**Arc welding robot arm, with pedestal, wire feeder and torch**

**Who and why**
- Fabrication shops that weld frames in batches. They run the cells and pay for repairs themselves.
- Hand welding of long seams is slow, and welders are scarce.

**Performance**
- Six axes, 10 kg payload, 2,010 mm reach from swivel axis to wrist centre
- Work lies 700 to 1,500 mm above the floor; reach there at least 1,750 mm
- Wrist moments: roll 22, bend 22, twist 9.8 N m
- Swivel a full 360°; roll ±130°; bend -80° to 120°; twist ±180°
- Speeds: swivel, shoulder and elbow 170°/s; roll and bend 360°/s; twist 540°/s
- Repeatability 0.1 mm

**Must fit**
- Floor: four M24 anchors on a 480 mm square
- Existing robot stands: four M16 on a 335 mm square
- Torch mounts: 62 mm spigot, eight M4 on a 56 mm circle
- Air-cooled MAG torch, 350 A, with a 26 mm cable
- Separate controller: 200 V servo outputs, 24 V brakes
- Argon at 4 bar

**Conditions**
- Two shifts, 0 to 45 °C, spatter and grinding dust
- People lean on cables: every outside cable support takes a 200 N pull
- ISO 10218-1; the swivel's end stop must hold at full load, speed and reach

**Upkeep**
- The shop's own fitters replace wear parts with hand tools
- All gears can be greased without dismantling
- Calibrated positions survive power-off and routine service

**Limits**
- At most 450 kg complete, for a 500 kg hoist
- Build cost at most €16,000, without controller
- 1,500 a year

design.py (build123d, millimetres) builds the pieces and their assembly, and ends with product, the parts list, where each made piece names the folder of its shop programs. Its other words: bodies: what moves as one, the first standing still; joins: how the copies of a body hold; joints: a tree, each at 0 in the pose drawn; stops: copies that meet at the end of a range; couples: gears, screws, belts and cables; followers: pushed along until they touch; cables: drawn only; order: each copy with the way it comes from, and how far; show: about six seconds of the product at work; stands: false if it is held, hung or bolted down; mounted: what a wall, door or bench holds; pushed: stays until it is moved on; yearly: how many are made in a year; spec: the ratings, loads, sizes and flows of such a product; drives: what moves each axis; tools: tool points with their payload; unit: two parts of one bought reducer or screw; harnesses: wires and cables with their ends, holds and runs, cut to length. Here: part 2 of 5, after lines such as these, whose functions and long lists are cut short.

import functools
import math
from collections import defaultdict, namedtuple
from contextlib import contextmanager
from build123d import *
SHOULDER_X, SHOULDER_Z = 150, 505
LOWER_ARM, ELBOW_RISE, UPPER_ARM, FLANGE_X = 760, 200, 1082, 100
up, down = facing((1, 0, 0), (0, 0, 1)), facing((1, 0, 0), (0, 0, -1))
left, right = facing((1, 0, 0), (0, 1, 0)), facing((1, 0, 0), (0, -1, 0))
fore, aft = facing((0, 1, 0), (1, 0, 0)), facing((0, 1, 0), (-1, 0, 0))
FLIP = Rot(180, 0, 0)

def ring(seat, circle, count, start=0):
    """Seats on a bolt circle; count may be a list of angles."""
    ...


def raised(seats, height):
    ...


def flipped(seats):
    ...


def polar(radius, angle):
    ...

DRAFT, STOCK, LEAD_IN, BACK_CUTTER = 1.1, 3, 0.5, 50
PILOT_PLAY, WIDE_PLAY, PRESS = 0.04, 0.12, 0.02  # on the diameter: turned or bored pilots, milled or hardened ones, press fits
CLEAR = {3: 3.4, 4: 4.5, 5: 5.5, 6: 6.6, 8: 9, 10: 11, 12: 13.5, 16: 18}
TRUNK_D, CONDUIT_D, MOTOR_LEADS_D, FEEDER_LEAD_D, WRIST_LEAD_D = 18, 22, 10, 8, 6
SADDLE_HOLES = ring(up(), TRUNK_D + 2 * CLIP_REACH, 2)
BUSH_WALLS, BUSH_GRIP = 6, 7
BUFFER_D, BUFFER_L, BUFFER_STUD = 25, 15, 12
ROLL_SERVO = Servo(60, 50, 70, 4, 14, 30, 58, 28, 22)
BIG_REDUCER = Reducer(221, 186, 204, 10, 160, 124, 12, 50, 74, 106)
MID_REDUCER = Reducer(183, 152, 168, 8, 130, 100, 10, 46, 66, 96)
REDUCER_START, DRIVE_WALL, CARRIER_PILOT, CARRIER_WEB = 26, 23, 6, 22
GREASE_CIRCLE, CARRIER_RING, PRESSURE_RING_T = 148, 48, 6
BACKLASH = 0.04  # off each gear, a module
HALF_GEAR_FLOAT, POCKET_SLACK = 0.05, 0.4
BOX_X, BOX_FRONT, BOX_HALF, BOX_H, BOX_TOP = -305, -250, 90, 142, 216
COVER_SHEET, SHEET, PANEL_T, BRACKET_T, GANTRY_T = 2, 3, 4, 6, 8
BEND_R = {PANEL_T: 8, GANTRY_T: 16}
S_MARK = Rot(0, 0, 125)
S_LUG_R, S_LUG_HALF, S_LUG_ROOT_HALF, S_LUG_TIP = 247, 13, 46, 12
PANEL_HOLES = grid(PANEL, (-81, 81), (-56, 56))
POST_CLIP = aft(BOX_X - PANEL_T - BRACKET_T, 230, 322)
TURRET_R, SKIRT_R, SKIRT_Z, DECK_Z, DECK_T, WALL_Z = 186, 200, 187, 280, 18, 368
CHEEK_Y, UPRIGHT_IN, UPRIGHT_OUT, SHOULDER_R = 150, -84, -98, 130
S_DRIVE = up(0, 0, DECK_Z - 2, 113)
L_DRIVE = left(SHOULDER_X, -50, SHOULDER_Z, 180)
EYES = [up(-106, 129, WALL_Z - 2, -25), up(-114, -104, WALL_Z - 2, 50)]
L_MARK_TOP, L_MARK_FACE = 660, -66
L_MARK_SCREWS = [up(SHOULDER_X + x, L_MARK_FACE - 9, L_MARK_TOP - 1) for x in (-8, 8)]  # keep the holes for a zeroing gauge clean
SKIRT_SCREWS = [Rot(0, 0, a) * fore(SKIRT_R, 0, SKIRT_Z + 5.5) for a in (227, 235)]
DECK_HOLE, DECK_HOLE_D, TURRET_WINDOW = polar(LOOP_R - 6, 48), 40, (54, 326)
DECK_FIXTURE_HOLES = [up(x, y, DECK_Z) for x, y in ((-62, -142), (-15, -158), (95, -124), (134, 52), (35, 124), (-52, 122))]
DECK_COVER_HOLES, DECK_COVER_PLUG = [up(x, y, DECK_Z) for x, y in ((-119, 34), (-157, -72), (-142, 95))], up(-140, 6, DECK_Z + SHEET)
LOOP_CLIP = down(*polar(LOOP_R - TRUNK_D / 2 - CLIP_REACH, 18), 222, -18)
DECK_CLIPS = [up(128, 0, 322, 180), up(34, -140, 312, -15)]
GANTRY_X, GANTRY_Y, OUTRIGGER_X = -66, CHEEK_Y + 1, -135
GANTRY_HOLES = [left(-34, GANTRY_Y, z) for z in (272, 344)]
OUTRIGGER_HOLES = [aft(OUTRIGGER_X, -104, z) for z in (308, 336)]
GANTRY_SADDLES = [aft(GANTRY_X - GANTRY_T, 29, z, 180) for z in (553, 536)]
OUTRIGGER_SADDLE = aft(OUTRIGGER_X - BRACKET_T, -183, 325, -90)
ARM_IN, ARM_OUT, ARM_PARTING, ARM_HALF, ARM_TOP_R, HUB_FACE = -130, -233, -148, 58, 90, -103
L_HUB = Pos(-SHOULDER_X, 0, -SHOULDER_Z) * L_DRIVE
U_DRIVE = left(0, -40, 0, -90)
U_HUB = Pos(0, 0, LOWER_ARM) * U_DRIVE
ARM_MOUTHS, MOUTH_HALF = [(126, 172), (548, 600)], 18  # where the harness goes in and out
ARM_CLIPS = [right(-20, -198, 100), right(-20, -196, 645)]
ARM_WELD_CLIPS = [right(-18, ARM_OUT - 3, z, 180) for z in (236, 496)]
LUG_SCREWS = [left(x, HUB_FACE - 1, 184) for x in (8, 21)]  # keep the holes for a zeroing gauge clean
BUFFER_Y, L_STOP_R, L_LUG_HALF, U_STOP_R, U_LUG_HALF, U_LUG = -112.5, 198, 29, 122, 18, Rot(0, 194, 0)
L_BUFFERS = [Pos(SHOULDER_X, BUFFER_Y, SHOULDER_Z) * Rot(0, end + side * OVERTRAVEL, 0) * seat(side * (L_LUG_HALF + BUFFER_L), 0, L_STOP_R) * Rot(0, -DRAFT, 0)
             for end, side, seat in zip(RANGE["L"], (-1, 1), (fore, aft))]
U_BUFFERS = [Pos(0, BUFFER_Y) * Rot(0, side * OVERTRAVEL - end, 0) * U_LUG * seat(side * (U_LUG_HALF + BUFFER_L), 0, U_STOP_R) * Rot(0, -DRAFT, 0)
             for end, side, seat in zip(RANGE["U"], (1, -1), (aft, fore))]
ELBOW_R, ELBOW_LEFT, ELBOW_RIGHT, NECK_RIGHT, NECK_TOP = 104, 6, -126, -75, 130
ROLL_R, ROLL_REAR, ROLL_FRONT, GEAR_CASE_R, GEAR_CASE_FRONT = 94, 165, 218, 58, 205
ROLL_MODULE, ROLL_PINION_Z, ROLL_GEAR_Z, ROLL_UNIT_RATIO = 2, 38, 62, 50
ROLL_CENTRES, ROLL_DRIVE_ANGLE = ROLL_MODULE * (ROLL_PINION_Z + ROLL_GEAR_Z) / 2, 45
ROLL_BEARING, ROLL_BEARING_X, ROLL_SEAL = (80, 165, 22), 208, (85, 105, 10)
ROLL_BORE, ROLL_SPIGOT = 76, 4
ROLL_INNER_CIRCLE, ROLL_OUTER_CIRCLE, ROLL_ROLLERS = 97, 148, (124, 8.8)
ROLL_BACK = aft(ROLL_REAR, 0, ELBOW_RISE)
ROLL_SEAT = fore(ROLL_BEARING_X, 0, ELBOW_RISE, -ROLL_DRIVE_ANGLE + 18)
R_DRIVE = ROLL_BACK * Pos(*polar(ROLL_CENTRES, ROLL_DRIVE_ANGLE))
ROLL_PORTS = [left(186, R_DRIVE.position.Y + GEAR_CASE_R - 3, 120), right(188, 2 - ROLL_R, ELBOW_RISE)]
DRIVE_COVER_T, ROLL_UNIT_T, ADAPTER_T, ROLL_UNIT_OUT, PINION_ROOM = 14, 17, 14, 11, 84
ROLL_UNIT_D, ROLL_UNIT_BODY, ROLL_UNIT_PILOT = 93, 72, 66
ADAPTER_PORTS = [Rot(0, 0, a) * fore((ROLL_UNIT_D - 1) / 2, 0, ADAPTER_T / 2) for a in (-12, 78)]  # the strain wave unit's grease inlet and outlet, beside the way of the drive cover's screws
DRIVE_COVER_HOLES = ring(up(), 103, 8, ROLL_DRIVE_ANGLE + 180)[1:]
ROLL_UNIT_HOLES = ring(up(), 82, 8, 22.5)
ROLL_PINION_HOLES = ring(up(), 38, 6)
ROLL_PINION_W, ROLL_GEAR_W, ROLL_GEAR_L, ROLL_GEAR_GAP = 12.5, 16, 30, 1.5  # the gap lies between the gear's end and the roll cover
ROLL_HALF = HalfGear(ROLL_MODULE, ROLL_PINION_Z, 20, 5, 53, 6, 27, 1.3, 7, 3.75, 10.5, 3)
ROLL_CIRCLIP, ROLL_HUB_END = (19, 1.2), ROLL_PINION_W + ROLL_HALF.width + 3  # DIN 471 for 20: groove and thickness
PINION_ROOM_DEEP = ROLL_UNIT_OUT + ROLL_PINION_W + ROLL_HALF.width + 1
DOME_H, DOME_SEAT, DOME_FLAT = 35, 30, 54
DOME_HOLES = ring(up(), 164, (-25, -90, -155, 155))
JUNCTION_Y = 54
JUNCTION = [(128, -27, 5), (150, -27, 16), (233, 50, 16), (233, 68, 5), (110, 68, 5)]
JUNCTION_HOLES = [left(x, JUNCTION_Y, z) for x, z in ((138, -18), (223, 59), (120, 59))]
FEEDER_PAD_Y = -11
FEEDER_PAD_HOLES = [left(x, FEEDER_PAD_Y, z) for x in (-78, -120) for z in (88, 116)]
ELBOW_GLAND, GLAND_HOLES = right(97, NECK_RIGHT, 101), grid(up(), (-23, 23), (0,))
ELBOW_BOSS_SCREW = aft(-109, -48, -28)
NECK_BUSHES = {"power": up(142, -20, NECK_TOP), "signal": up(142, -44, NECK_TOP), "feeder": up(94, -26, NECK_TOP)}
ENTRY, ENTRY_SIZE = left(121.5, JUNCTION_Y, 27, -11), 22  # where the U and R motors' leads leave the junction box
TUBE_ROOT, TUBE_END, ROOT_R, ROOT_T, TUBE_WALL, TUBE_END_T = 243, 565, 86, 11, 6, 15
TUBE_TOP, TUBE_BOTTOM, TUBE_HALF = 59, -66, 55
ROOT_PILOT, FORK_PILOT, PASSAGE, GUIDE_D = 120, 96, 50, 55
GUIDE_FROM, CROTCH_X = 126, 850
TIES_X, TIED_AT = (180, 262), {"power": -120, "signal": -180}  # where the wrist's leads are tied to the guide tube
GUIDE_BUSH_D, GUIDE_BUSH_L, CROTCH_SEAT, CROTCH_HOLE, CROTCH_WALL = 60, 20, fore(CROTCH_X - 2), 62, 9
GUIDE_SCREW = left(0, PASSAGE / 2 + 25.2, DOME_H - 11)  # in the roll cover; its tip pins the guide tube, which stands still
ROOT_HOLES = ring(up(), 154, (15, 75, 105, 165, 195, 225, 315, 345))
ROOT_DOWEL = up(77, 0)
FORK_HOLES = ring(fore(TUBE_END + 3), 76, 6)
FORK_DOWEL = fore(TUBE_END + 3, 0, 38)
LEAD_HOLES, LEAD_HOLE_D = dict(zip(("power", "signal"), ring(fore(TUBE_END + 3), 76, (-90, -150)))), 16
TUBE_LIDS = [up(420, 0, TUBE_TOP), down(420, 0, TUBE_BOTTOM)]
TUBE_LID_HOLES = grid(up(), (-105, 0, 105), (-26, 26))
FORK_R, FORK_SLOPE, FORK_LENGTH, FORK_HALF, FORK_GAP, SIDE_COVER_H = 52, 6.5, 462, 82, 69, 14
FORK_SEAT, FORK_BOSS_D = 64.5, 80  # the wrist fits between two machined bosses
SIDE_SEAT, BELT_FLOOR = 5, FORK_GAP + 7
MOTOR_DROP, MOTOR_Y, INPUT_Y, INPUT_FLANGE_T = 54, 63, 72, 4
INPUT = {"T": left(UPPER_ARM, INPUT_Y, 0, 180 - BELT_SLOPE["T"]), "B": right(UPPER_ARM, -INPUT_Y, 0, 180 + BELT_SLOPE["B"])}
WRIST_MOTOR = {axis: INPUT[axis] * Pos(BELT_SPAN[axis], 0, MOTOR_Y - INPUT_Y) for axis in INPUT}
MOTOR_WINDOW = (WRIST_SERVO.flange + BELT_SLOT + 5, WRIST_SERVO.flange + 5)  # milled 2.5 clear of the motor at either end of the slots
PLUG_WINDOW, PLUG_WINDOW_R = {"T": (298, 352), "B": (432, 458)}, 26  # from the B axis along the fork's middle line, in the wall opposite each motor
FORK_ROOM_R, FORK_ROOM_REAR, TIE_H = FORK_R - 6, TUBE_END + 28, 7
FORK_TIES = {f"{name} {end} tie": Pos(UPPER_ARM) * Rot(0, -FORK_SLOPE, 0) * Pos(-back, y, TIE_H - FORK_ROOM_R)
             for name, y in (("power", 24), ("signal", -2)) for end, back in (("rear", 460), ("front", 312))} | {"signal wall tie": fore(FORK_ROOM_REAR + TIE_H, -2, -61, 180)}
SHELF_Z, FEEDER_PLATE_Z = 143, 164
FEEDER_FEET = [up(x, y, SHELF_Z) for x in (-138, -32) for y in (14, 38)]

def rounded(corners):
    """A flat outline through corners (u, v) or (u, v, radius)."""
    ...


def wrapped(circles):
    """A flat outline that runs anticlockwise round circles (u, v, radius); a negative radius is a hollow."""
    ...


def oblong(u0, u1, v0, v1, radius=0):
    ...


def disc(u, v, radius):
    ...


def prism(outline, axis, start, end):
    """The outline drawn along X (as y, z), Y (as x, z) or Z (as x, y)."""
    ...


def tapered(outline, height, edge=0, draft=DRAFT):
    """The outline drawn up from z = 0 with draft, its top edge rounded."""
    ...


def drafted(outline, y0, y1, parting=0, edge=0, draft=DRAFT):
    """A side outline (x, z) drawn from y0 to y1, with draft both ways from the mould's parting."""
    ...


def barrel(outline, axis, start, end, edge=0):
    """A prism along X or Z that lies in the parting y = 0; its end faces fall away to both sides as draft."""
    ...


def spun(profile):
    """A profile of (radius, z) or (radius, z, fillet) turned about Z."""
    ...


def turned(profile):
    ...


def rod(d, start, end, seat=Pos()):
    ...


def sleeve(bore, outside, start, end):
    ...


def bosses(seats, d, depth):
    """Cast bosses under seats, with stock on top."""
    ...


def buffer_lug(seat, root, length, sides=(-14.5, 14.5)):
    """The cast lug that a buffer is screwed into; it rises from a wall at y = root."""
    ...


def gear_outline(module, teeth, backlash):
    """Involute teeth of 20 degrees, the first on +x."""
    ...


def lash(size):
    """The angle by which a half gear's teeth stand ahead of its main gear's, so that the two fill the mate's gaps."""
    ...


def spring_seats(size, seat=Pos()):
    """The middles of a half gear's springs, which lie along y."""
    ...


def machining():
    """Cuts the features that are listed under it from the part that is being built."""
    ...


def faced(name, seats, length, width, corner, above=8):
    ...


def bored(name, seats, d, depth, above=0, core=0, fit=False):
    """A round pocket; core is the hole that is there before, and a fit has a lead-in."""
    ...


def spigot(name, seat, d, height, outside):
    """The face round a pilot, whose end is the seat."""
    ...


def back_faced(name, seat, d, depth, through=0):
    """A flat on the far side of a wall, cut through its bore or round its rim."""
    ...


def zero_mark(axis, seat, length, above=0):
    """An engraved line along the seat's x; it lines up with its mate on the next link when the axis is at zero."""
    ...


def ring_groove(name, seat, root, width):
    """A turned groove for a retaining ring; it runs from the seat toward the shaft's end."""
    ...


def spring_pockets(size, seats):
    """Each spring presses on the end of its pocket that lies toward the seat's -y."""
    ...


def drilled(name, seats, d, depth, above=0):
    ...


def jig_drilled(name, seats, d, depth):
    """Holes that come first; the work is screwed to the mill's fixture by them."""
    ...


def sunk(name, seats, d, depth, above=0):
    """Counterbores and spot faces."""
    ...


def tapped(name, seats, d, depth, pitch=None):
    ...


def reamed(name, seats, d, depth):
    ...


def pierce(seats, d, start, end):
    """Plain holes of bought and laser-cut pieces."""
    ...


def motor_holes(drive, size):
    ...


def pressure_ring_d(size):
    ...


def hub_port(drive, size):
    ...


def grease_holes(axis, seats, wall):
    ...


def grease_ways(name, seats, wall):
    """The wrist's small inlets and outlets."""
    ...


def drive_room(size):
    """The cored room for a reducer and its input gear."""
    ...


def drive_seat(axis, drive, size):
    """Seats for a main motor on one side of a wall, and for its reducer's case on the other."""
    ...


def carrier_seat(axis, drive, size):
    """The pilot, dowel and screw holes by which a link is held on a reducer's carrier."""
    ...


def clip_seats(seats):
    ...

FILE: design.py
def cable_post_blank():
    outline = [(73, 4, 3), (120, 4, 10), (238, 130, 20), (238, 376, 6), (206, 376, 6), (206, 192, 10), (126, 192, 10), (73, 136, 3)]
    with BuildPart() as post:
        add(prism(rounded(outline), "X", BOX_X - PANEL_T - BRACKET_T, BOX_X - PANEL_T))
        pierce(raised(PANEL_HOLES[2:], PANEL_T), 6, 0, BRACKET_T)
    return post.part


def make_cable_post():
    with BuildPart() as post, machining():
        add(cable_post_blank())
        tapped("cable clip", POST_CLIP, 6, BRACKET_T + 3)
    return post.part


# ================================================================ turret
UPRIGHT = [(-88, 270), (150, 270), (150, 540), (30, 554), (-88, 417, 30)]
LEG = [(92, 270), (158, 270), (178, 310, 60), (262, 442), (150, 505), (66, 410), (92, 380, 30)]
# A buttress leads the trough's wall up into the shoulder hub: z, back, front and y of its sections
SHOULDER_GUSSET = [(276, 152, 170, -14), (366, 146, 184, 52), (380, 144, 196, 0), (402, 140, 210, -30), (430, 140, 220, -47.5)]
# The core scoops out the skirt behind its pad, to keep the section even
SCOOP_AT, SCOOP_R, SCOOP_DEEP = 130, 45, 9
SCOOP = [(0, -10), (SCOOP_R, -10), (SCOOP_R, 8, 8), (SCOOP_R - SCOOP_DEEP - 2, 24), (0, 24)]
DECK_WINDOW = [(-112, -70, 6), (-127, -30, 40), (-127, 44, 20), (-112, 86, 6), (-142, 86, 10), (-170, 12, 110), (-148, -70, 10)]  # S turns it over each clip of the loop


def stop_lug():
    root, neck = TURRET_R - 12, S_LUG_R - S_LUG_TIP
    flank = [(root - 1, S_LUG_ROOT_HALF), (neck - 18, S_LUG_HALF + 13, 20), (neck - 2, S_LUG_HALF, 10), (S_LUG_R + 1, S_LUG_HALF)]
    with BuildPart() as lug:
        add(drafted(rounded([(root, SKIRT_Z + 2), (S_LUG_R, SKIRT_Z + 2, 3), (S_LUG_R, BOX_TOP + 18, 6), (root, DECK_Z + 14)]), -S_LUG_ROOT_HALF, S_LUG_ROOT_HALF))
        add(prism(rounded(flank + [(x, -y, *r) for x, y, *r in flank[::-1]]), "Z", 0, WALL_Z), mode=Mode.INTERSECT)
    return lug.part


@functools.cache
def turret_skin():
    trough = [(-230, 108), (-84, 108, 12), (-72, 135, 12), (103, 135, 25), (150, 85, 100), (171, 10, 100), (160, UPRIGHT_IN, 10),
              (OUTRIGGER_X - STOCK, UPRIGHT_IN, 4), (OUTRIGGER_X - STOCK, -200), (-230, -200)]
    with BuildPart() as skin:
        add(barrel(disc(0, 0, TURRET_R), "Z", 195, WALL_Z + 4, 4))
        add(prism(rounded([(CHEEK_Y, 400), (CHEEK_Y, 246, 24), (200, 216), (200, 400)]), "X", -200, 200), mode=Mode.SUBTRACT)  # flat cheek with its scoop
        add(prism(rounded([(UPRIGHT_OUT, 400), (UPRIGHT_OUT, DECK_Z + 3, 10), (-200, DECK_Z - 2), (-200, 400)]), "X", -200, 200), mode=Mode.SUBTRACT)
        add(drafted(rounded([(OUTRIGGER_X - 4, 274), (20, 274), (0, 350, 30), (-70, WALL_Z + 3, 30), (OUTRIGGER_X - 4, WALL_Z + 3, 6)]), -123, UPRIGHT_IN + 2, edge=3))
        add(prism(rounded(trough), "Z", DECK_Z, 400), mode=Mode.SUBTRACT)
        add(prism(rounded([(-122, 400), (-124, WALL_Z - 10, 20), (-150, DECK_Z + 2), (-200, DECK_Z + 2), (-200, 400)]), "Y", 100, 160), mode=Mode.SUBTRACT)
        add(drafted(rounded(UPRIGHT), UPRIGHT_OUT, UPRIGHT_IN))
        add(drafted(rounded(LEG), UPRIGHT_OUT, -54))
        loft([Plane.XY.offset(z) * oblong(back, front, -66, y, 8) for z, back, front, y in SHOULDER_GUSSET], ruled=True)
        add([buffer_lug(L_BUFFERS[0], UPRIGHT_OUT + 2, 76), buffer_lug(L_BUFFERS[1], UPRIGHT_IN + 24, 42)])
        add(L_DRIVE * spun([(0, 4), (SHOULDER_R - 10, 4, 6), (SHOULDER_R - 8, -10, 3), (SHOULDER_R + 1, -12, 4), (SHOULDER_R, -BIG_REDUCER.seat - STOCK), (0, -BIG_REDUCER.seat - STOCK)]))
        add(drafted(oblong(128, 180, 625, L_MARK_TOP, 5), UPRIGHT_OUT, L_MARK_FACE, edge=2))  # zero mark of L
        add([Pos(SHOULDER_X, 0, SHOULDER_Z) * Rot(0, a, 0) * drafted(oblong(-11, 11, SHOULDER_R - 6, SHOULDER_R + 6, 4), UPRIGHT_OUT, y, edge=2) for a, y in ((34, -64), (-33, -80))])  # pads on the shoulder ring
        add(drafted(rounded([(150, 312), (228, 338, 6), (228, 360, 6), (150, 360)]), 88, 116, edge=3))  # shipping lug
        add(bosses(GANTRY_HOLES, 20, 3))
        add(drafted(oblong(26, 42, 272, 314), -148, UPRIGHT_OUT + 4))  # rib for the harness clip
        add(barrel(disc(0, 0, SKIRT_R), "Z", SKIRT_Z - 5.8, SKIRT_Z + 13))
        add(spun([(0, 192), (TURRET_R + 12, 192), (TURRET_R + 1, 206, 30), (TURRET_R - 1, 222), (0, 222)]))
        add(barrel(rounded([(-148, 90), (-144, 156, 8), (-96, 192, 8), (-92, 90)]), "Z", SKIRT_Z + 1, SKIRT_Z + 29, 3))
        add(barrel(S_MARK * rounded([(SKIRT_R + 8, -5), (SKIRT_R + 14, 0, 0.5), (SKIRT_R + 8, 5)]), "Z", SKIRT_Z + 2, SKIRT_Z + 24))  # zero mark of S
        add(stop_lug())
    return skin.part


@functools.cache
def turret_casting():
    hub, inside = S_DRIVE.position.Z - BIG_REDUCER.seat - STOCK, TURRET_R - 14
    with BuildPart() as under:
        add(spun([(0, 170), (inside, 170), (inside, DECK_Z - DECK_T, 8), (120, DECK_Z - DECK_T, 8), (120, hub), (0, hub)]))
        add(prism(rounded([(CHEEK_Y - 12, 300), (CHEEK_Y - 12, 238, 24), (200, 200), (200, 300)]), "X", -200, 200), mode=Mode.SUBTRACT)
    with BuildPart() as casting:
        add(turret_skin())
        add(under.part, mode=Mode.SUBTRACT)
        add(Pos(*polar(inside + SCOOP_DEEP - SCOOP_R, SCOOP_AT), SKIRT_Z) * spun(SCOOP), mode=Mode.SUBTRACT)
        add([S_DRIVE * drive_room(BIG_REDUCER), L_DRIVE * drive_room(BIG_REDUCER)], mode=Mode.SUBTRACT)
        add(prism(rounded(DECK_WINDOW), "Z", 250, DECK_Z + 1), mode=Mode.SUBTRACT)
        add(rod(DECK_HOLE_D - 2 * STOCK, -DECK_T - 8, 1, up(*DECK_HOLE, DECK_Z)), mode=Mode.SUBTRACT)
        add(rod(167, 370, 640), mode=Mode.SUBTRACT)  # lets the S motor lift out
        add(prism(disc(*TURRET_WINDOW, 27), "Y", -110, UPRIGHT_IN + 5), mode=Mode.SUBTRACT)  # harness window
        add(bosses([LOOP_CLIP, DECK_CLIPS[0]], 15, 46))
    return casting.part


def make_turret():
    with BuildPart() as turret, machining():
        add(turret_casting())
        jig_drilled("fixture holes", raised(DECK_FIXTURE_HOLES, 4), 8, 28)
        bored("skirt", down(z=SKIRT_Z), 2 * SKIRT_R + 20, 0, above=8, core=2 * TURRET_R - 28)
        bored("S reducer face", S_DRIVE * FLIP * Pos(0, 0, BIG_REDUCER.seat), 226, 0, above=4, core=180)
        bored("L reducer face", L_DRIVE * FLIP * Pos(0, 0, BIG_REDUCER.seat), 2 * SHOULDER_R + 6, 0, above=4, core=180)
        drive_seat("S", S_DRIVE, BIG_REDUCER)
        drive_seat("L", L_DRIVE, BIG_REDUCER)
        clip_seats([LOOP_CLIP])
        clip_seats(DECK_CLIPS)
        sunk("trunk bush hole", up(*DECK_HOLE, DECK_Z), DECK_HOLE_D, DECK_T + 8)
        tapped("deck cover screws", DECK_COVER_HOLES, 4, 10)
        zero_mark("L", up(SHOULDER_X, -86, L_MARK_TOP - 0.4, 90), 16, above=0.4)
        sunk("gauge screw seats", L_MARK_SCREWS, 10, 0, above=2)
        tapped("gauge screws", L_MARK_SCREWS, 5, 10)
        sunk("gauge's locating hole", left(SHOULDER_X, L_MARK_FACE, L_MARK_TOP - 15), 10, 4)
        tapped("skirt screws", SKIRT_SCREWS, 4, 10)
        tapped("holes for options", [left(59, CHEEK_Y, z) for z in (270, 350)], 6, 9)
        tapped("buffer studs", L_BUFFERS, 8, BUFFER_STUD + 2)
        sunk("lifting eye seats", EYES, 32, 0, above=7)
        tapped("lifting eyes", EYES, 12, 24)
        sunk("upper bracket seats", GANTRY_HOLES, 24, 0, above=3)
        tapped("upper bracket screws", GANTRY_HOLES, 8, 19)
        faced("lower bracket face", right(OUTRIGGER_X - 10, UPRIGHT_IN + 0.5, 334), 20, 100, 9, 41)
        tapped("lower bracket screws", OUTRIGGER_HOLES, 6, 12)
    return turret.part


def deck_cover_blank():
    with BuildPart() as cover:
        with BuildSketch(Plane.XY.offset(DECK_Z)) as outline:
            add(oblong(-TURRET_R, -106, -80, 104))
            Circle(TURRET_R - 3, mode=Mode.INTERSECT)
            fillet([v for v in outline.vertices() if abs(v.Y) > 1], 5)
        extrude(amount=SHEET)
        pierce(DECK_COVER_HOLES, CLEAR[4], -1, 4)
    return cover.part


def make_deck_cover():
    with BuildPart() as cover, machining():
        add(deck_cover_blank())
        tapped("port for the loop's grease", DECK_COVER_PLUG, 10, SHEET + 2, 1)
    return cover.part


def bend(seat, length, thickness):
    """A quarter bend of sheet about the seat's z, from its x round to its y."""
    return seat * Solid.revolve(Plane.XZ * oblong(BEND_R[thickness], BEND_R[thickness] + thickness, 0, length), 90, Axis.Z)


def upper_bracket_blank():
    y, x, low, high = GANTRY_Y - BEND_R[GANTRY_T], GANTRY_X + BEND_R[GANTRY_T], 394, 492
    web = [(y, low), (y, high), (y - 6, high), (84, 566, 6), (-24, 566, 4), (-24, 476, 4), (72, 476, 6), (y - 6, low)]
    with BuildPart() as bracket:
        add(prism(rounded(web), "X", GANTRY_X - GANTRY_T, GANTRY_X))
        add(bend(up(x, y, low, 90), high - low, GANTRY_T))
        add(prism(rounded([(x, low), (x + 2, low), (x + 2, 258, 4), (-14, 258, 4), (-14, high, 4), (x, high)]), "Y", GANTRY_Y, GANTRY_Y + GANTRY_T))
        pierce(GANTRY_HOLES, CLEAR[8], 0, GANTRY_T)
        pierce([aft(GANTRY_X, 50, 498)], 7, 0, GANTRY_T)
    return bracket.part


def make_upper_bracket():
    with BuildPart() as bracket, machining():
        add(upper_bracket_blank())
        tapped("cable saddles", [s * h for s in GANTRY_SADDLES for h in SADDLE_HOLES], 6, GANTRY_T + 3)
    return bracket.part


def lower_bracket_blank():
    outline = [(-86, 294, 6), (-20, 384, 20), (46, 486, 3), (34, 492, 3), (-38, 400, 30), (-104, 351, 30), (-190, 358, 5), (-246, 290, 5)]
    with BuildPart() as bracket:
        add(prism(rounded(outline), "X", OUTRIGGER_X - BRACKET_T, OUTRIGGER_X))
        pierce(OUTRIGGER_HOLES, CLEAR[6], 0, BRACKET_T)
    return bracket.part


def make_lower_bracket():
    with BuildPart() as bracket, machining():
        add(lower_bracket_blank())
        tapped("cable saddle", [OUTRIGGER_SADDLE * h for h in SADDLE_HOLES], 6, BRACKET_T + 3)
    return bracket.part


# ================================================================ lower arm
@functools.cache
def lower_arm_skin():
    side = [(0, 0, SHOULDER_R), (ARM_HALF + 160, 204, -160), (ARM_HALF + 200, 505, -200), (-38, 635, 120), (0, LOWER_ARM, ARM_TOP_R),
            (-ARM_HALF - 400, 545, -400), (-ARM_HALF - 160, 204, -160)]
    front = [(HUB_FACE + STOCK, -150), (HUB_FACE + STOCK, 135, 40), (ARM_IN, 190, 50), (ARM_IN, 650, 60), (ARM_IN + STOCK, 665, 60), (ARM_IN + STOCK, 870),
             (-179, 870), (-182, 760, 300), (-192, 690, 200), (-192, 612, 60), (ARM_OUT, 535, 60), (ARM_OUT, 215, 60), (-240, 188, 40), (-240, 146, 18), (-195, 128, 12),
             (-195, 0, 300), (-178, -150)]
    with BuildPart() as skin:
        add(drafted(wrapped(side), -260, -80, ARM_PARTING))
        flanks = skin.part
        add(prism(rounded(front), "X", -150, 150), mode=Mode.INTERSECT)
        corners = [e for e in skin.edges() if abs(e.position_at(0).Y - ARM_PARTING) > 1 and abs(e.position_at(1).Y - ARM_PARTING) > 1
                   and flanks.shell().distance_to(e.position_at(0.5)) < 0.01]
        outer = [e for e in corners if e.center().Y < ARM_PARTING]
        fillet(outer, 12)
        fillet([e for e in corners if e not in outer], 9)
        bevel = right(0, ARM_PARTING) * tapered(wrapped([(0, 0, SHOULDER_R + 2), (0, 260, 230)]), 60, draft=40)
        add(prism(oblong(-150, 150, -150, 100), "Y", -205, ARM_PARTING - 1) - bevel, mode=Mode.SUBTRACT)  # the hub is bevelled toward its rim
        add(drafted(oblong(-L_LUG_HALF - 0.5, L_LUG_HALF + 0.5, 120, L_STOP_R + 12, 3), -140, HUB_FACE - 1, ARM_PARTING, 1))  # stop lugs of L and U
        add(Pos(0, 0, LOWER_ARM) * U_LUG * drafted(oblong(-U_LUG_HALF - 0.5, U_LUG_HALF + 0.5, ELBOW_R + 6, U_STOP_R + 22, 3), -140, HUB_FACE + 2, ARM_PARTING, 1))
        add(drafted(oblong(40, 70, 250, 288, 5), -185, -138, ARM_PARTING, 3))  # pads for options
        add(drafted(oblong(40, 72, 532, 600, 5), -185, -138, ARM_PARTING, 3))
        for x, z, wide, long in ((2, 265, 24, 44), (-4, 455, 26, 50), (-31, 551, 34, 52), (27, 551, 34, 52)):  # cast pockets
            add(drafted(oblong(x - wide / 2, x + wide / 2, z - long / 2, z + long / 2, wide / 2 - 1), ARM_IN - 10, ARM_IN + 1, edge=3, draft=6), mode=Mode.SUBTRACT)
        for z in (228, 492):  # notches in the rear corner
            add(drafted(oblong(-80, -32, z - 16, z + 16, 12), ARM_IN - 17, ARM_IN + 1, edge=4, draft=4), mode=Mode.SUBTRACT)
    return skin.part


def lower_arm_room():
    """The walls thicken toward the two mouths, which take the torsion box's shear round them."""
    side = [(-146, 122, 12), (-146, 560, 12), (-196, 560, 14), (ARM_OUT + 19, 530, 30), (ARM_OUT + 8, 480, 100), (ARM_OUT + 8, 215, 100), (ARM_OUT + 13, 162, 14), (-176, 122, 14)]
    with BuildPart() as room:
        add(prism(rounded(side), "X", -ARM_HALF + 10, ARM_HALF - 10))
        fillet([e for f in room.faces().filter_by(Axis.X) for e in f.edges()], 9)
        for z in (228, 492):
            add(prism(oblong(-70, -24, z - 24, z + 24, 16), "Y", ARM_IN - 32, ARM_IN), mode=Mode.SUBTRACT)
        add(prism(rounded([(-150, 126), (-116, 126, 6), (-116, 142, 6), (-150, 205)]), "X", -38, 38))
        add([prism(wrapped([(0, low + MOUTH_HALF, MOUTH_HALF), (0, high - MOUTH_HALF, MOUTH_HALF)]), "Y", -250, -165) for low, high in ARM_MOUTHS])
    return room.part


@functools.cache
def lower_arm_pattern():
    """The skin with the recesses that the mould's own sand forms."""
    with BuildPart() as body:
        add(lower_arm_skin())
        add(drafted(disc(0, 0, 110), -135, HUB_FACE + 5, edge=4, draft=3), mode=Mode.SUBTRACT)
        add(drafted(disc(0, 0, 92), -147, -130, edge=4, draft=3), mode=Mode.SUBTRACT)
        add(drafted(disc(0, 0, 83), -200, -181, -200, 3, 5), mode=Mode.SUBTRACT)
        add(drafted(disc(0, LOWER_ARM, 70), -200, -161, -200, 3, 5), mode=Mode.SUBTRACT)
        add(bosses(ARM_CLIPS + ARM_WELD_CLIPS, 16, 7))
    return body.part


@functools.cache
def lower_arm_casting():
    with BuildPart() as casting:
        add(lower_arm_pattern())
        add(lower_arm_room(), mode=Mode.SUBTRACT)
    return casting.part

def make_lower_arm():
    with BuildPart() as arm, machining():
        add(lower_arm_casting())
        bored("shoulder hub face", left(0, HUB_FACE, 0), 336, 0, above=4, core=216)
        faced("gate", left(0, ARM_PARTING - 30, LOWER_ARM + ARM_TOP_R + 7.4), 76, 20, 9, 52)
        bored("elbow hub face", left(0, ARM_IN - 0.5, LOWER_ARM), 2 * ELBOW_R + 10, 0, above=4)
        bored("room for the reducer's rim", left(0, HUB_FACE, 0), BIG_REDUCER.outside + 7, 35, core=176)
        bored("room for the reducer's case", left(0, -138, 0), BIG_REDUCER.body + 6, 12)
        for axis, hub, size in (("L", L_HUB, BIG_REDUCER), ("U", U_HUB, MID_REDUCER)):
            carrier_seat(axis, hub, size)
            bored(f"{axis} pressure ring seat", hub_port(hub, size), pressure_ring_d(size)[1] + 2, 0, above=4)
            grease_holes(axis, hub_port(hub, size), CARRIER_WEB)
        clip_seats(ARM_CLIPS)
        clip_seats(ARM_WELD_CLIPS)
        tapped("holes for options", [left(x, ARM_IN, z) for x, z in ((-20, 298), (-24, 422), (40, 474), (40, 458), (-2, 560), (-2, 542))], 6, 9)
        tapped("holes in the notches", [left(-45, ARM_IN - 17, z) for z in (228, 492)], 6, 9)
        tapped("holes for the name plate", [left(-42, ARM_IN, z) for z in (256, 277, 297)], 4, 7)
        zero_mark("L", left(0, HUB_FACE - 1, 176, 90), 30, above=0.4)
        tapped("gauge screws", LUG_SCREWS, 5, 10)
        zero_mark("U", Pos(0, 0, LOWER_ARM) * U_LUG * left(0, HUB_FACE + 2, ELBOW_R + 16, 90), 16, above=0.4)
    return arm.part


def make_pressure_ring(size):  # spreads the carrier screws' force over the aluminium
    bore, outside = pressure_ring_d(size)
    with BuildPart() as part:
        with BuildSketch():
            Circle(outside / 2)
            Circle(bore / 2, mode=Mode.SUBTRACT)
            with PolarLocations(size.out_circle / 2, 12):
                Circle(size.out_screw / 2 + 0.5, mode=Mode.SUBTRACT)
        extrude(amount=PRESSURE_RING_T)
    return part.part


# ================================================================ elbow
NECK_OUTLINE = [(30, -58, 10), (150, -27, 16), (233, 50, 16), (233, 92, 10), (208, 100, 8), (208, NECK_TOP + 2, 8), (56, NECK_TOP + 2, 20), (30, 80, 10)]
# The roll ring stands on a haunch, and a gusset leads its moment down the neck's right wall
RING_HAUNCH = [(-1, 108), (-1, 190), (1 - ROLL_R, 190), (NECK_RIGHT - 9, 108, 10)]
RING_GUSSET = [(130, 135, 8), (150, 50, 20), (190, 50, 20), (210, 104, 20), (210, 140, 6), (155, 140, 30)]


@functools.cache
def elbow_skin():
    _, y, z = R_DRIVE.position
    with BuildPart() as skin:
        add(left() * spun([(0, ELBOW_LEFT), (ELBOW_R + 0.8, ELBOW_LEFT, 4), (ELBOW_R + 1, 0), (ELBOW_R - 1.5, ELBOW_RIGHT, 3), (0, ELBOW_RIGHT)]))
        add(drafted(rounded(NECK_OUTLINE), NECK_RIGHT - 1, 3, edge=6))
        add(drafted(rounded([(126, -26.5, 5), (149, -26.5, 16), (232.5, 51, 16), (232.5, 69, 5), (108, 69, 5)]), -1, JUNCTION_Y + STOCK))
        add(barrel(disc(0, ELBOW_RISE, ROLL_R), "X", ROLL_REAR - 5, ROLL_FRONT + 5))
        add(barrel(rounded(RING_HAUNCH), "X", ROLL_REAR - 4.5, GEAR_CASE_FRONT + 10))
        add(drafted(rounded(RING_GUSSET), NECK_RIGHT - 11, 0, edge=5))
        add(ELBOW_GLAND * Pos(0, 0, -1) * tapered(oblong(-29, 29, -18, 18, 8), 4, draft=5))
        add([buffer_lug(U_BUFFERS[0], -36, 36, (-14.5, 50)), buffer_lug(U_BUFFERS[1], NECK_RIGHT + 4, 36, (-50, 14.5))])
        add(U_LUG * drafted(rounded([(5, ELBOW_R - 4), (2.8, ELBOW_R + 3.4), (-2.8, ELBOW_R + 3.4), (-5, ELBOW_R - 4)]), ELBOW_RIGHT + 3, 0))  # zero mark of U
        add(barrel(wrapped([(y, z, GEAR_CASE_R), (0, z, GEAR_CASE_R + 9)]), "X", ROLL_REAR - 5, GEAR_CASE_FRONT + 2, 4))
        add(drafted(oblong(ROLL_REAR - 3.5, GEAR_CASE_FRONT - 2, 60, 80), 0, JUNCTION_Y - 1))
        add(drafted(oblong(190, 216, 270, 313, 9), -12, 40, edge=6))  # zero mark of R
        add(drafted(rounded([(-40, 80), (-62, 128, 8), (-133, 128, 8), (-133, 76, 8), (-92, 36)]), -44, FEEDER_PAD_Y + STOCK))  # feeder pad
        add(drafted(rounded([(70, 60), (70, NECK_TOP - 3), (-66, 126), (-66, 60)]), -44, -34))  # rib
        add(drafted(rounded([(-64, 60), (-116, 108, 4), (-134, 84, 4), (-88, 30)]), -78, -40))  # lug behind the feeder pad
        add(drafted(disc(-100, -28, 12), -62, 0, edge=4))  # boss for a screw
        add([drafted(disc(*polar(ELBOW_R - 3, a), 8), y, 0, edge=3) for a, y in ((177, -84), (219, -92))])
    return skin.part


def elbow_room():
    with BuildPart() as room:
        add(prism(rounded([(60, -40, 8), (146, -18, 10), (224, 54, 10), (224, 84, 6), (152, 100, 8), (152, NECK_TOP - 7, 6), (60, NECK_TOP - 7, 10)]), "Y", NECK_RIGHT + 7, -5))
        add(prism(disc(0, 0, ELBOW_R), "Y", -100, 10), mode=Mode.SUBTRACT)
        add(prism(rounded([(133, -10, 4), (152, -12, 8), (216, 50, 4), (212, 60, 4), (130, 60, 4), (122, 48, 4)]), "Y", -10, JUNCTION_Y + 10))
    return room.part


def roll_room():
    with BuildPart() as room:
        add(fore(0, 0, ELBOW_RISE) * spun([(0, 150), (46, 150), (46, 180), (63, 180), (63, ROLL_BEARING_X + STOCK), (79, ROLL_BEARING_X + STOCK), (79, 232), (0, 232)]))
        add(rod(PINION_ROOM - 2 * STOCK, -25, 12, R_DRIVE))
    return room.part


@functools.cache
def elbow_pattern():
    """The skin with the recesses that the mould's own sand forms."""
    seat = U_DRIVE.position.Y
    with BuildPart() as body:
        add(elbow_skin())
        add(drafted(disc(0, 0, ELBOW_R - 8), seat + STOCK, ELBOW_LEFT + 1, 20, 5, 2), mode=Mode.SUBTRACT)
        add(drafted(disc(0, 0, 92), ELBOW_RIGHT - 1, seat - MID_REDUCER.seat - STOCK, -200, 3, 2), mode=Mode.SUBTRACT)
        add(drafted(disc(0, 0, 73), -95, seat - DRIVE_WALL - STOCK, -200, 3, 2), mode=Mode.SUBTRACT)
    return body.part


@functools.cache
def elbow_casting():
    with BuildPart() as casting:
        add(elbow_pattern())
        add([elbow_room(), roll_room(), U_DRIVE * spun([(0, 8), (50, 8), (48, -4), (21, -4), (22, -30), (0, -30)])], mode=Mode.SUBTRACT)
    return casting.part


def make_elbow():
    with BuildPart() as elbow, machining():
        add(elbow_casting())
        bored("U reducer face", U_DRIVE * FLIP * Pos(0, 0, MID_REDUCER.seat), MID_REDUCER.outside + 5, 0, above=41, core=140)
        drive_seat("U", U_DRIVE, MID_REDUCER)
        bored("roll housing front", fore(ROLL_FRONT, 0, ELBOW_RISE), 2 * ROLL_R + 4, 0, above=6, core=156)
        bored("roll bearing seat", fore(ROLL_FRONT, 0, ELBOW_RISE), ROLL_BEARING[1] + WIDE_PLAY, ROLL_FRONT - ROLL_BEARING_X, core=124, fit=True)
        bored("gear room", ROLL_SEAT, 134, 31, core=90)
        tapped("roll bearing screws", ring(ROLL_SEAT, ROLL_OUTER_CIRCLE, 10), 5, 9.7)
        sunk("R grease plug seats", ROLL_PORTS, 18, 0, above=4)
        grease_holes("R", ROLL_PORTS, ROLL_R - 68)
        zero_mark("R", fore(ROLL_FRONT, 0, ELBOW_RISE + ROLL_R - 4, 90), 9)
        faced("roll cover face", ROLL_BACK * Pos(0, -47), 250, 211, 31.5, 6)
        bored("drive cover face", R_DRIVE, 2 * GEAR_CASE_R + 4, 0, above=6, core=76)
        bored("roll seal seat", ROLL_BACK, ROLL_SEAL[1], ROLL_SEAL[2], core=90, fit=True)
        bored("pinion room", R_DRIVE, PINION_ROOM, PINION_ROOM_DEEP, fit=True)
        bored("room for the pinion's hub", R_DRIVE * Pos(0, 0, -PINION_ROOM_DEEP), 34, 3.5)
        tapped("drive cover screws", [R_DRIVE * h for h in DRIVE_COVER_HOLES], 5, 13)
        tapped("roll cover screws", [ROLL_BACK * h for h in DOME_HOLES], 4, 12)
        sunk("boss screw's seat", ELBOW_BOSS_SCREW, 18, 0, above=4)
        tapped("boss screw", ELBOW_BOSS_SCREW, 8, 13)
        faced("junction box face", left(172, JUNCTION_Y, 18), 150, 101, 9, 4)
        tapped("junction cover screws", JUNCTION_HOLES, 4, 10)
        faced("feeder pad", left(-104, FEEDER_PAD_Y, 106), 96, 66, 9, 18)
        tapped("feeder bracket screws", FEEDER_PAD_HOLES, 8, 16)
        faced("gland seat", ELBOW_GLAND, 62, 40, 9, 12)
        sunk("gland hole", ELBOW_GLAND, CONDUIT_D + BUSH_WALLS, 10)
        tapped("gland screws", [ELBOW_GLAND * h for h in GLAND_HOLES], 5, 11)
        for name, seat in NECK_BUSHES.items():
            sunk(f"{name} bush seat", seat, 22, 0, above=11)
            sunk(f"{name} bush hole", seat, (FEEDER_LEAD_D if name == "feeder" else WRIST_LEAD_D) + BUSH_WALLS, 10)
        faced("notch for the motor leads", ENTRY * Pos(0, 0, -ENTRY_SIZE), 34, ENTRY_SIZE, 9, ENTRY_SIZE)
        tapped("buffer studs", U_BUFFERS, 8, BUFFER_STUD + 2)
    return elbow.part


def make_junction_cover():
    with BuildPart() as cover:
        add(prism(rounded(JUNCTION), "Y", JUNCTION_Y, JUNCTION_Y + COVER_SHEET))
        pierce(JUNCTION_HOLES, CLEAR[4], -1, 4)
    return cover.part


def roll_cover_outline(inset):
    with BuildSketch() as outline:
        Circle(ROLL_R - 1 - inset)
        with Locations((0, DOME_FLAT + 100 - inset)):
            Rectangle(300, 200, mode=Mode.SUBTRACT)
        with Locations(polar(ROLL_CENTRES, ROLL_DRIVE_ANGLE)):
            Circle(GEAR_CASE_R + 2 + inset, mode=Mode.SUBTRACT)
        fillet(outline.vertices(), 14 - inset)
    return outline.face()


def roll_cover_skin():
    return Pos(0, 0, -2) * tapered(roll_cover_outline(0), DOME_H + 2, 9, 2)


@functools.cache
def roll_cover_casting():
    boss = down(z=DOME_H) * tapered(wrapped([(0, 0, 8), (22, 0, 22)]), DOME_H + 4, draft=2)
    with BuildPart() as room:
        add(Pos(0, 0, -STOCK) * tapered(roll_cover_outline(4.5), DOME_H + STOCK - 4, 5, 2))
        add([h * boss for h in DOME_HOLES], mode=Mode.SUBTRACT)
        add(down(z=DOME_H) * tapered(disc(0, 0, GUIDE_D / 2 + 6), 9, draft=3), mode=Mode.SUBTRACT)  # hub of the guide tube and rib for its screw
        add(down(z=DOME_H) * tapered(oblong(-6, 6, -DOME_FLAT, -20), 18, draft=3), mode=Mode.SUBTRACT)
    with BuildPart() as casting:
        add(roll_cover_skin())
        add(room.part, mode=Mode.SUBTRACT)
        add(rod(GUIDE_D - 2 * STOCK, 0, DOME_H + 1), mode=Mode.SUBTRACT)
    return casting.part


def make_roll_cover():
    with BuildPart() as cover, machining():
        add(roll_cover_casting())
        faced("joint face", down(0, -20), 300, 170, 25, 3)
        drilled("screw holes", flipped(DOME_HOLES), CLEAR[4], DOME_SEAT + 2)
        sunk("screw seats", raised(DOME_HOLES, DOME_SEAT), 9, 0, above=6)
        bored("guide tube hole", up(z=DOME_H), GUIDE_D + 0.2, 19, core=GUIDE_D - 2 * STOCK, fit=True)
        sunk("wrist harness ways", [ROLL_BACK.inverse() * NECK_BUSHES[name] * down(z=ELBOW_RISE - DOME_FLAT - NECK_TOP) for name in LEAD_HOLES], 12, 8, above=1)
        sunk("guide tube screw's seat", GUIDE_SCREW, 9.5, 0, above=5)
        drilled("guide tube screw's way", GUIDE_SCREW, CLEAR[5], 8)
        tapped("guide tube screw", GUIDE_SCREW * Pos(0, 0, -8), 5, 19)
    return cover.part


DRIVE_COVER = [(ROLL_UNIT_BODY, -10, 0.5), (PINION_ROOM - PILOT_PLAY, -10, 0.5), (PINION_ROOM - PILOT_PLAY, 0), (2 * GEAR_CASE_R, 0, 0.5),
               (2 * GEAR_CASE_R, DRIVE_COVER_T, 1.5), (ROLL_UNIT_BODY, DRIVE_COVER_T, 0.5)]
MOTOR_ADAPTER = [(ROLL_SERVO.pilot, -3, 0.5), (ROLL_UNIT_PILOT - PILOT_PLAY, -3, 0.5), (ROLL_UNIT_PILOT - PILOT_PLAY, 0), (ROLL_UNIT_D, 0, 0.5),
                 (ROLL_UNIT_D, ADAPTER_T, 1), (ROLL_SERVO.pilot, ADAPTER_T, 0.5)]
ROOT_AT = TUBE_ROOT - ROLL_BEARING_X
ROLL_PILOT, ROLL_LAND_END = ROLL_BEARING[0] - PILOT_PLAY, ROLL_REAR + ROLL_GEAR_GAP + ROLL_GEAR_L - ROLL_BEARING_X
ROLL_SHAFT = [(ROLL_BORE, ROLL_BEARING[2] - ROLL_SPIGOT, 0.5), (ROLL_PILOT, ROLL_BEARING[2] - ROLL_SPIGOT, 0.5), (ROLL_PILOT, ROLL_BEARING[2]), (112, ROLL_BEARING[2]), (112, 24),
              (2 * ROOT_R, 24, 0.5), (2 * ROOT_R, ROOT_AT, 0.5), (ROOT_PILOT, ROOT_AT, 0.5), (ROOT_PILOT, ROOT_AT - 3.5), (ROLL_BORE, ROOT_AT - 3.5, 2)]
ROLL_GEAR_D, ROLL_PINION_D = ROLL_MODULE * (ROLL_GEAR_Z + 2), ROLL_MODULE * (ROLL_PINION_Z + 2)
# The gear is centred by its own spigot in the bearing, and carries the seal's land
ROLL_GEAR = [(ROLL_BORE, ROLL_LAND_END, 1), (ROLL_SEAL[0] - 3, ROLL_LAND_END), (ROLL_SEAL[0], ROLL_LAND_END + 3), (ROLL_SEAL[0], 0), (ROLL_GEAR_D, 0), (ROLL_GEAR_D, ROLL_GEAR_W),
             (112, ROLL_GEAR_W), (112, ROLL_GEAR_L, 0.5), (ROLL_PILOT, ROLL_GEAR_L), (ROLL_PILOT, ROLL_GEAR_L + ROLL_SPIGOT, 0.5), (ROLL_BORE, ROLL_GEAR_L + ROLL_SPIGOT, 0.5)]
ROLL_PINION = [(12, -3, 0.5), (22 - PILOT_PLAY, -3, 0.5), (22 - PILOT_PLAY, 0), (ROLL_PINION_D, 0), (ROLL_PINION_D, ROLL_PINION_W),
               (ROLL_HALF.bore - PILOT_PLAY, ROLL_PINION_W), (ROLL_HALF.bore - PILOT_PLAY, ROLL_HUB_END, 0.3), (12, ROLL_HUB_END, 0.5)]


def make_drive_cover():
    with BuildPart() as cover, machining():
        add(turned(DRIVE_COVER))
        drilled("cover screws", raised(DRIVE_COVER_HOLES, DRIVE_COVER_T), CLEAR[5], DRIVE_COVER_T + 1)
        tapped("reducer screws", raised(ROLL_UNIT_HOLES, DRIVE_COVER_T), 5, 10.3)
    return cover.part


def make_motor_adapter():
    with BuildPart() as adapter, machining():
        add(turned(MOTOR_ADAPTER))
        drilled("reducer screws", raised(ROLL_UNIT_HOLES, ADAPTER_T), CLEAR[5], ADAPTER_T + 1)
        tapped("motor screws", motor_holes(up(z=ADAPTER_T), ROLL_SERVO), 4, 8)
        grease_ways("R reducer", ADAPTER_PORTS, (ROLL_UNIT_D - 1 - ROLL_SERVO.pilot) / 2)
    return adapter.part


def make_roll_shaft():
    with BuildPart() as shaft, machining():
        add(turned(ROLL_SHAFT))
        drilled("bearing screws", ring(up(z=ROOT_AT - 3.5), ROLL_INNER_CIRCLE, 10), CLEAR[5], 11)
        tapped("arm screws", raised(ROOT_HOLES, ROOT_AT), 6, 14)
        reamed("arm dowel", raised([ROOT_DOWEL], ROOT_AT), 6, 8)
    return shaft.part


def cut_teeth(module, teeth, start, end):
    gaps = Face(Wire.make_circle(module * (teeth / 2 + 2)), [gear_outline(module, teeth, BACKLASH * module).outer_wire()])
    add(prism(gaps, "Z", start, end), mode=Mode.SUBTRACT)


def make_roll_gear():
    holes = ring(down(), ROLL_INNER_CIRCLE, 10)
    with BuildPart() as gear, machining():
        add(turned(ROLL_GEAR))
        drilled("bearing screws", holes, CLEAR[5], ROLL_GEAR_L + 1)
        sunk("screw heads", holes, 9.5, 5.5)
        cut_teeth(ROLL_MODULE, ROLL_GEAR_Z, -1, ROLL_GEAR_W + 1)
    return gear.part


def make_roll_pinion():
    holes = raised(ROLL_PINION_HOLES, ROLL_PINION_W)
    with BuildPart() as pinion, machining():
        add(turned(ROLL_PINION))
        drilled("screws", holes, CLEAR[6], ROLL_PINION_W + 1)
        sunk("screw heads", holes, 11, 7)
        spring_pockets(ROLL_HALF, spring_seats(ROLL_HALF, up(z=ROLL_PINION_W)))
        ring_groove("circlip groove", up(z=ROLL_PINION_W + ROLL_HALF.width + HALF_GEAR_FLOAT), ROLL_CIRCLIP[0], ROLL_CIRCLIP[1] + 0.1)
        cut_teeth(ROLL_MODULE, ROLL_PINION_Z, -1, ROLL_PINION_W + 1)
    return pinion.part


def half_gear_profile(size):
    tip = size.module * (size.teeth + 2)
    return [(size.bore, 0, 0.5), (tip, 0), (tip, size.width), (size.bore, size.width)]


def make_half_gear(size):
    with BuildPart() as gear, machining():
        add(turned(half_gear_profile(size)))
        spring_pockets(size, flipped(spring_seats(size, Rot(0, 0, -lash(size)))))
        cut_teeth(size.module, size.teeth, -1, size.width + 1)
    return gear.part


def make_gear_spring(size):  # a coil spring at its fitted length
    with BuildPart() as spring:
        add(sleeve(size.outer - 2 * size.wire, size.outer, 0, size.fitted))
    return spring.part


def make_feeder_bracket():
    y, z = FEEDER_PAD_Y + PANEL_T + BEND_R[PANEL_T], SHELF_Z - PANEL_T - BEND_R[PANEL_T]
    with BuildPart() as bracket:
        add(prism(rounded([(-62, z), (-155, z), (-155, z - 12, 4), (-136, 106, 6), (-134, 75, 5), (-64, 75, 5)]), "Y", FEEDER_PAD_Y, FEEDER_PAD_Y + PANEL_T))
        add(bend(fore(-155, y, z, 90), 93, PANEL_T))
        add(prism(rounded([(-155, y), (-62, y), (-62, y + 4), (-18, y + 4, 4), (-18, 48, 4), (-155, 48, 4)]), "Z", SHELF_Z - PANEL_T, SHELF_Z))
        pierce(FEEDER_PAD_HOLES, CLEAR[8], 0, PANEL_T)
        pierce([left(x, FEEDER_PAD_Y, 100) for x in (-108, -70)], 5, 0, PANEL_T)
        pierce(FEEDER_FEET, CLEAR[6], -PANEL_T, 0)
    return bracket.part


# ================================================================ upper arm
def tube_section(inset=0):
    half, top, bottom = TUBE_HALF - inset, TUBE_TOP + 3 - 1.6 * inset, TUBE_BOTTOM - 3 + 1.6 * inset
    side = [(36 - inset / 2, bottom + 1, 10), (half, -34 + inset / 3, 45), (half - 1, top - 2, 14 - inset)]
    return rounded([(0, bottom, 80), *side, (0, top, 80), *[(-y, z, r) for y, z, r in side[::-1]]])


@functools.cache
def arm_tube_skin():
    with BuildPart() as skin:
        add(barrel(tube_section(), "X", TUBE_ROOT, TUBE_END + 7))
        add(barrel(disc(0, 0, ROOT_R), "X", TUBE_ROOT - 7.5, TUBE_ROOT + ROOT_T + 3, 2))
    return skin.part


def arm_tube_room():
    with BuildPart() as room:
        add(prism(tube_section(TUBE_WALL), "X", TUBE_ROOT + 14, TUBE_END - TUBE_END_T - 2))
        add([rod(92, TUBE_ROOT - 12, TUBE_ROOT + 20, fore()), rod(50, TUBE_END - 30, TUBE_END + 12, fore())])
        add([lid * prism(oblong(-118, 118, -19, 19, 12), "Z", -15, 8) for lid in TUBE_LIDS])
    return room.part


@functools.cache
def arm_tube_casting():
    with BuildPart() as casting:
        add(arm_tube_skin())
        add(arm_tube_room(), mode=Mode.SUBTRACT)
    return casting.part


def make_arm_tube():
    root, end = aft(TUBE_ROOT - 3), fore(TUBE_END + 3)
    root_holes = [fore(TUBE_ROOT) * h for h in ROOT_HOLES]
    with BuildPart() as tube, machining():
        add(arm_tube_casting())
        for lid in TUBE_LIDS:
            faced("lid face", lid * Pos(34, 0), 360, 150, 25, 4)
            tapped("lid screws", [lid * h for h in TUBE_LID_HOLES], 4, 9)
        bored("root end", root, 2 * ROOT_R + 4, 0, above=5, core=90)
        spigot("root pilot", root, ROOT_PILOT - WIDE_PLAY, 3, 2 * ROOT_R + 8)
        bored("room for the shaft's screws", root, 109, 6, core=90)
        drilled("root screws", flipped(root_holes), CLEAR[6], ROOT_T + 3)
        back_faced("root screw seats", [h * down(18) for h in root_holes], BACK_CUTTER, ROOT_T)
        reamed("root dowel", fore(TUBE_ROOT) * ROOT_DOWEL * FLIP, 6.02, 8.5)
        bored("front end", end, 168, 0, above=5, core=48)
        spigot("fork pilot", end, FORK_PILOT - WIDE_PLAY, 3, 170)
        bored("guide tube way", end, GUIDE_D + 2, TUBE_END_T + 6, core=48)
        back_faced("fork screw seat", end, 91, TUBE_END_T + 3, GUIDE_D + 2)
        drilled("fork screws", FORK_HOLES, CLEAR[8], TUBE_END_T + 6)
        sunk("lead bush seats", list(LEAD_HOLES.values()), LEAD_HOLE_D, TUBE_END_T + 3 - BUSH_GRIP)
        sunk("lead bush holes", list(LEAD_HOLES.values()), WRIST_LEAD_D + BUSH_WALLS, TUBE_END_T + 6)
        zero_mark("R", up(TUBE_ROOT + 6, 0, ROOT_R), 8, above=0.2)
        reamed("fork dowel", FORK_DOWEL, 6, 9)
    return tube.part


def make_tube_lid():
    with BuildPart() as lid:
        with BuildSketch():
            RectangleRounded(270, 64, 6)
        extrude(amount=COVER_SHEET)
        pierce(TUBE_LID_HOLES, CLEAR[4], -1, 4)
    return lid.part


def make_guide_tube():
    with BuildPart() as tube, machining():
        add(sleeve(PASSAGE, GUIDE_D, 0, CROTCH_X - GUIDE_FROM))
        jig_drilled("locking hole", right(0, -GUIDE_D / 2, ROLL_REAR - GUIDE_SCREW.position.Z - GUIDE_FROM), 5.1, 4)
        jig_drilled("holes for the ties", [Rot(0, 0, a + side) * fore(GUIDE_D / 2, 0, x - GUIDE_FROM) for x in TIES_X for a in TIED_AT.values() for side in (-10, 10)], 5.1, 4)
    return tube.part


GUIDE_BUSH = [(GUIDE_D + 0.4, 0, 1.5), (GUIDE_BUSH_D + 0.1, 0, 0.3), (GUIDE_BUSH_D + 0.1, GUIDE_BUSH_L, 0.8), (GUIDE_D + 0.4, GUIDE_BUSH_L, 0.3)]


def make_guide_bush():  # the arm turns on the guide tube in it
    with BuildPart() as bush:
        add(turned(GUIDE_BUSH))
    return bush.part


def fork_outline(radius, start=0, end=FORK_LENGTH):
    """A round-ended strip along the fork's sloping middle line, measured back from the B axis."""
    return wrapped([(UPPER_ARM - polar(s, FORK_SLOPE)[0], -polar(s, FORK_SLOPE)[1], radius) for s in (start, end)])


@functools.cache
def fork_skin():
    neck = [(TUBE_END + 6, 50, 54, 26), (640, 47, 53, 30), (720, 45, 49, 32), (800, 44, 42, 32), (CROTCH_X + 30, 44, 34, 32)]  # x, half width, top, shoulder
    with BuildPart() as skin:
        loft([Plane.YZ.offset(x) * rounded([(half, -50), (half, top - 3, r), (0, top + 1, 90), (-half, top - 3, r), (-half, -50)]) for x, half, top, r in neck])
        add(drafted(fork_outline(FORK_R + 1.5), -FORK_HALF - STOCK, FORK_HALF + STOCK))
        add(barrel(tube_section(1), "X", TUBE_END - 4, TUBE_END + 14, 3))
    return skin.part


def fork_gap():
    with BuildPart() as gap:
        add(prism(rounded([(CROTCH_X, -FORK_GAP, 50), (1160, -FORK_GAP), (1160, FORK_GAP), (CROTCH_X, FORK_GAP, 50)]), "Z", -100, 70))
        add(bosses([seat * down(z=FORK_SEAT - INPUT_Y) for seat in INPUT.values()], FORK_BOSS_D, 6), mode=Mode.SUBTRACT)
    return gap.part


def fork_room():
    with BuildPart() as room:
        add(prism(fork_outline(FORK_ROOM_R, 290), "Y", -56, 56))
        add(prism(oblong(500, FORK_ROOM_REAR, -120, 60), "Y", -60, 60), mode=Mode.SUBTRACT)
        add([rod(GUIDE_D, TUBE_END - 10, TUBE_END + 30, fore()), rod(CROTCH_HOLE, FORK_ROOM_REAR, CROTCH_X, fore())])
        add([rod(CROTCH_HOLE + 4, -CROTCH_WALL - 6, -CROTCH_WALL, CROTCH_SEAT), rod(CROTCH_HOLE + 6, 0, 20, CROTCH_SEAT)])  # for the dust seal's lip and flange
        for axis, motor in WRIST_MOTOR.items():
            u, v = (size / 2 - STOCK for size in MOTOR_WINDOW)
            add(motor * prism(oblong(-u, u, -v, v, 5), "Z", -12, 8))
            add(prism(fork_outline(PLUG_WINDOW_R, *PLUG_WINDOW[axis]), "Y", -motor.position.Y - 10, -motor.position.Y + 10))
        bridge = prism(oblong(-11, 11, -10, 2.5, 3), "Y", 2.6, 7.6) - prism(oblong(-6, 6, -12, -2.5, 2), "Y", 0, 10)
        add([seat * bridge for seat in FORK_TIES.values()], mode=Mode.SUBTRACT)
    return room.part

@functools.cache
def fork_pattern():
    """The skin with the belt pockets, which the mould's own sand forms."""
    with BuildPart() as body:
        add(fork_skin())
        for floor, outline in ((BELT_FLOOR, fork_outline(FORK_R - 11)), (MOTOR_Y + 2, fork_outline(FORK_R - 12, 290))):
            add([drafted(outline, floor, 90, 100, 1.5, 2), drafted(outline, -90, -floor, -100, 1.5, 2)], mode=Mode.SUBTRACT)
    return body.part


@functools.cache
def fork_casting():
    with BuildPart() as casting:
        add(fork_pattern())
        add(fork_gap(), mode=Mode.SUBTRACT)
        add(fork_room(), mode=Mode.SUBTRACT)
    return casting.part
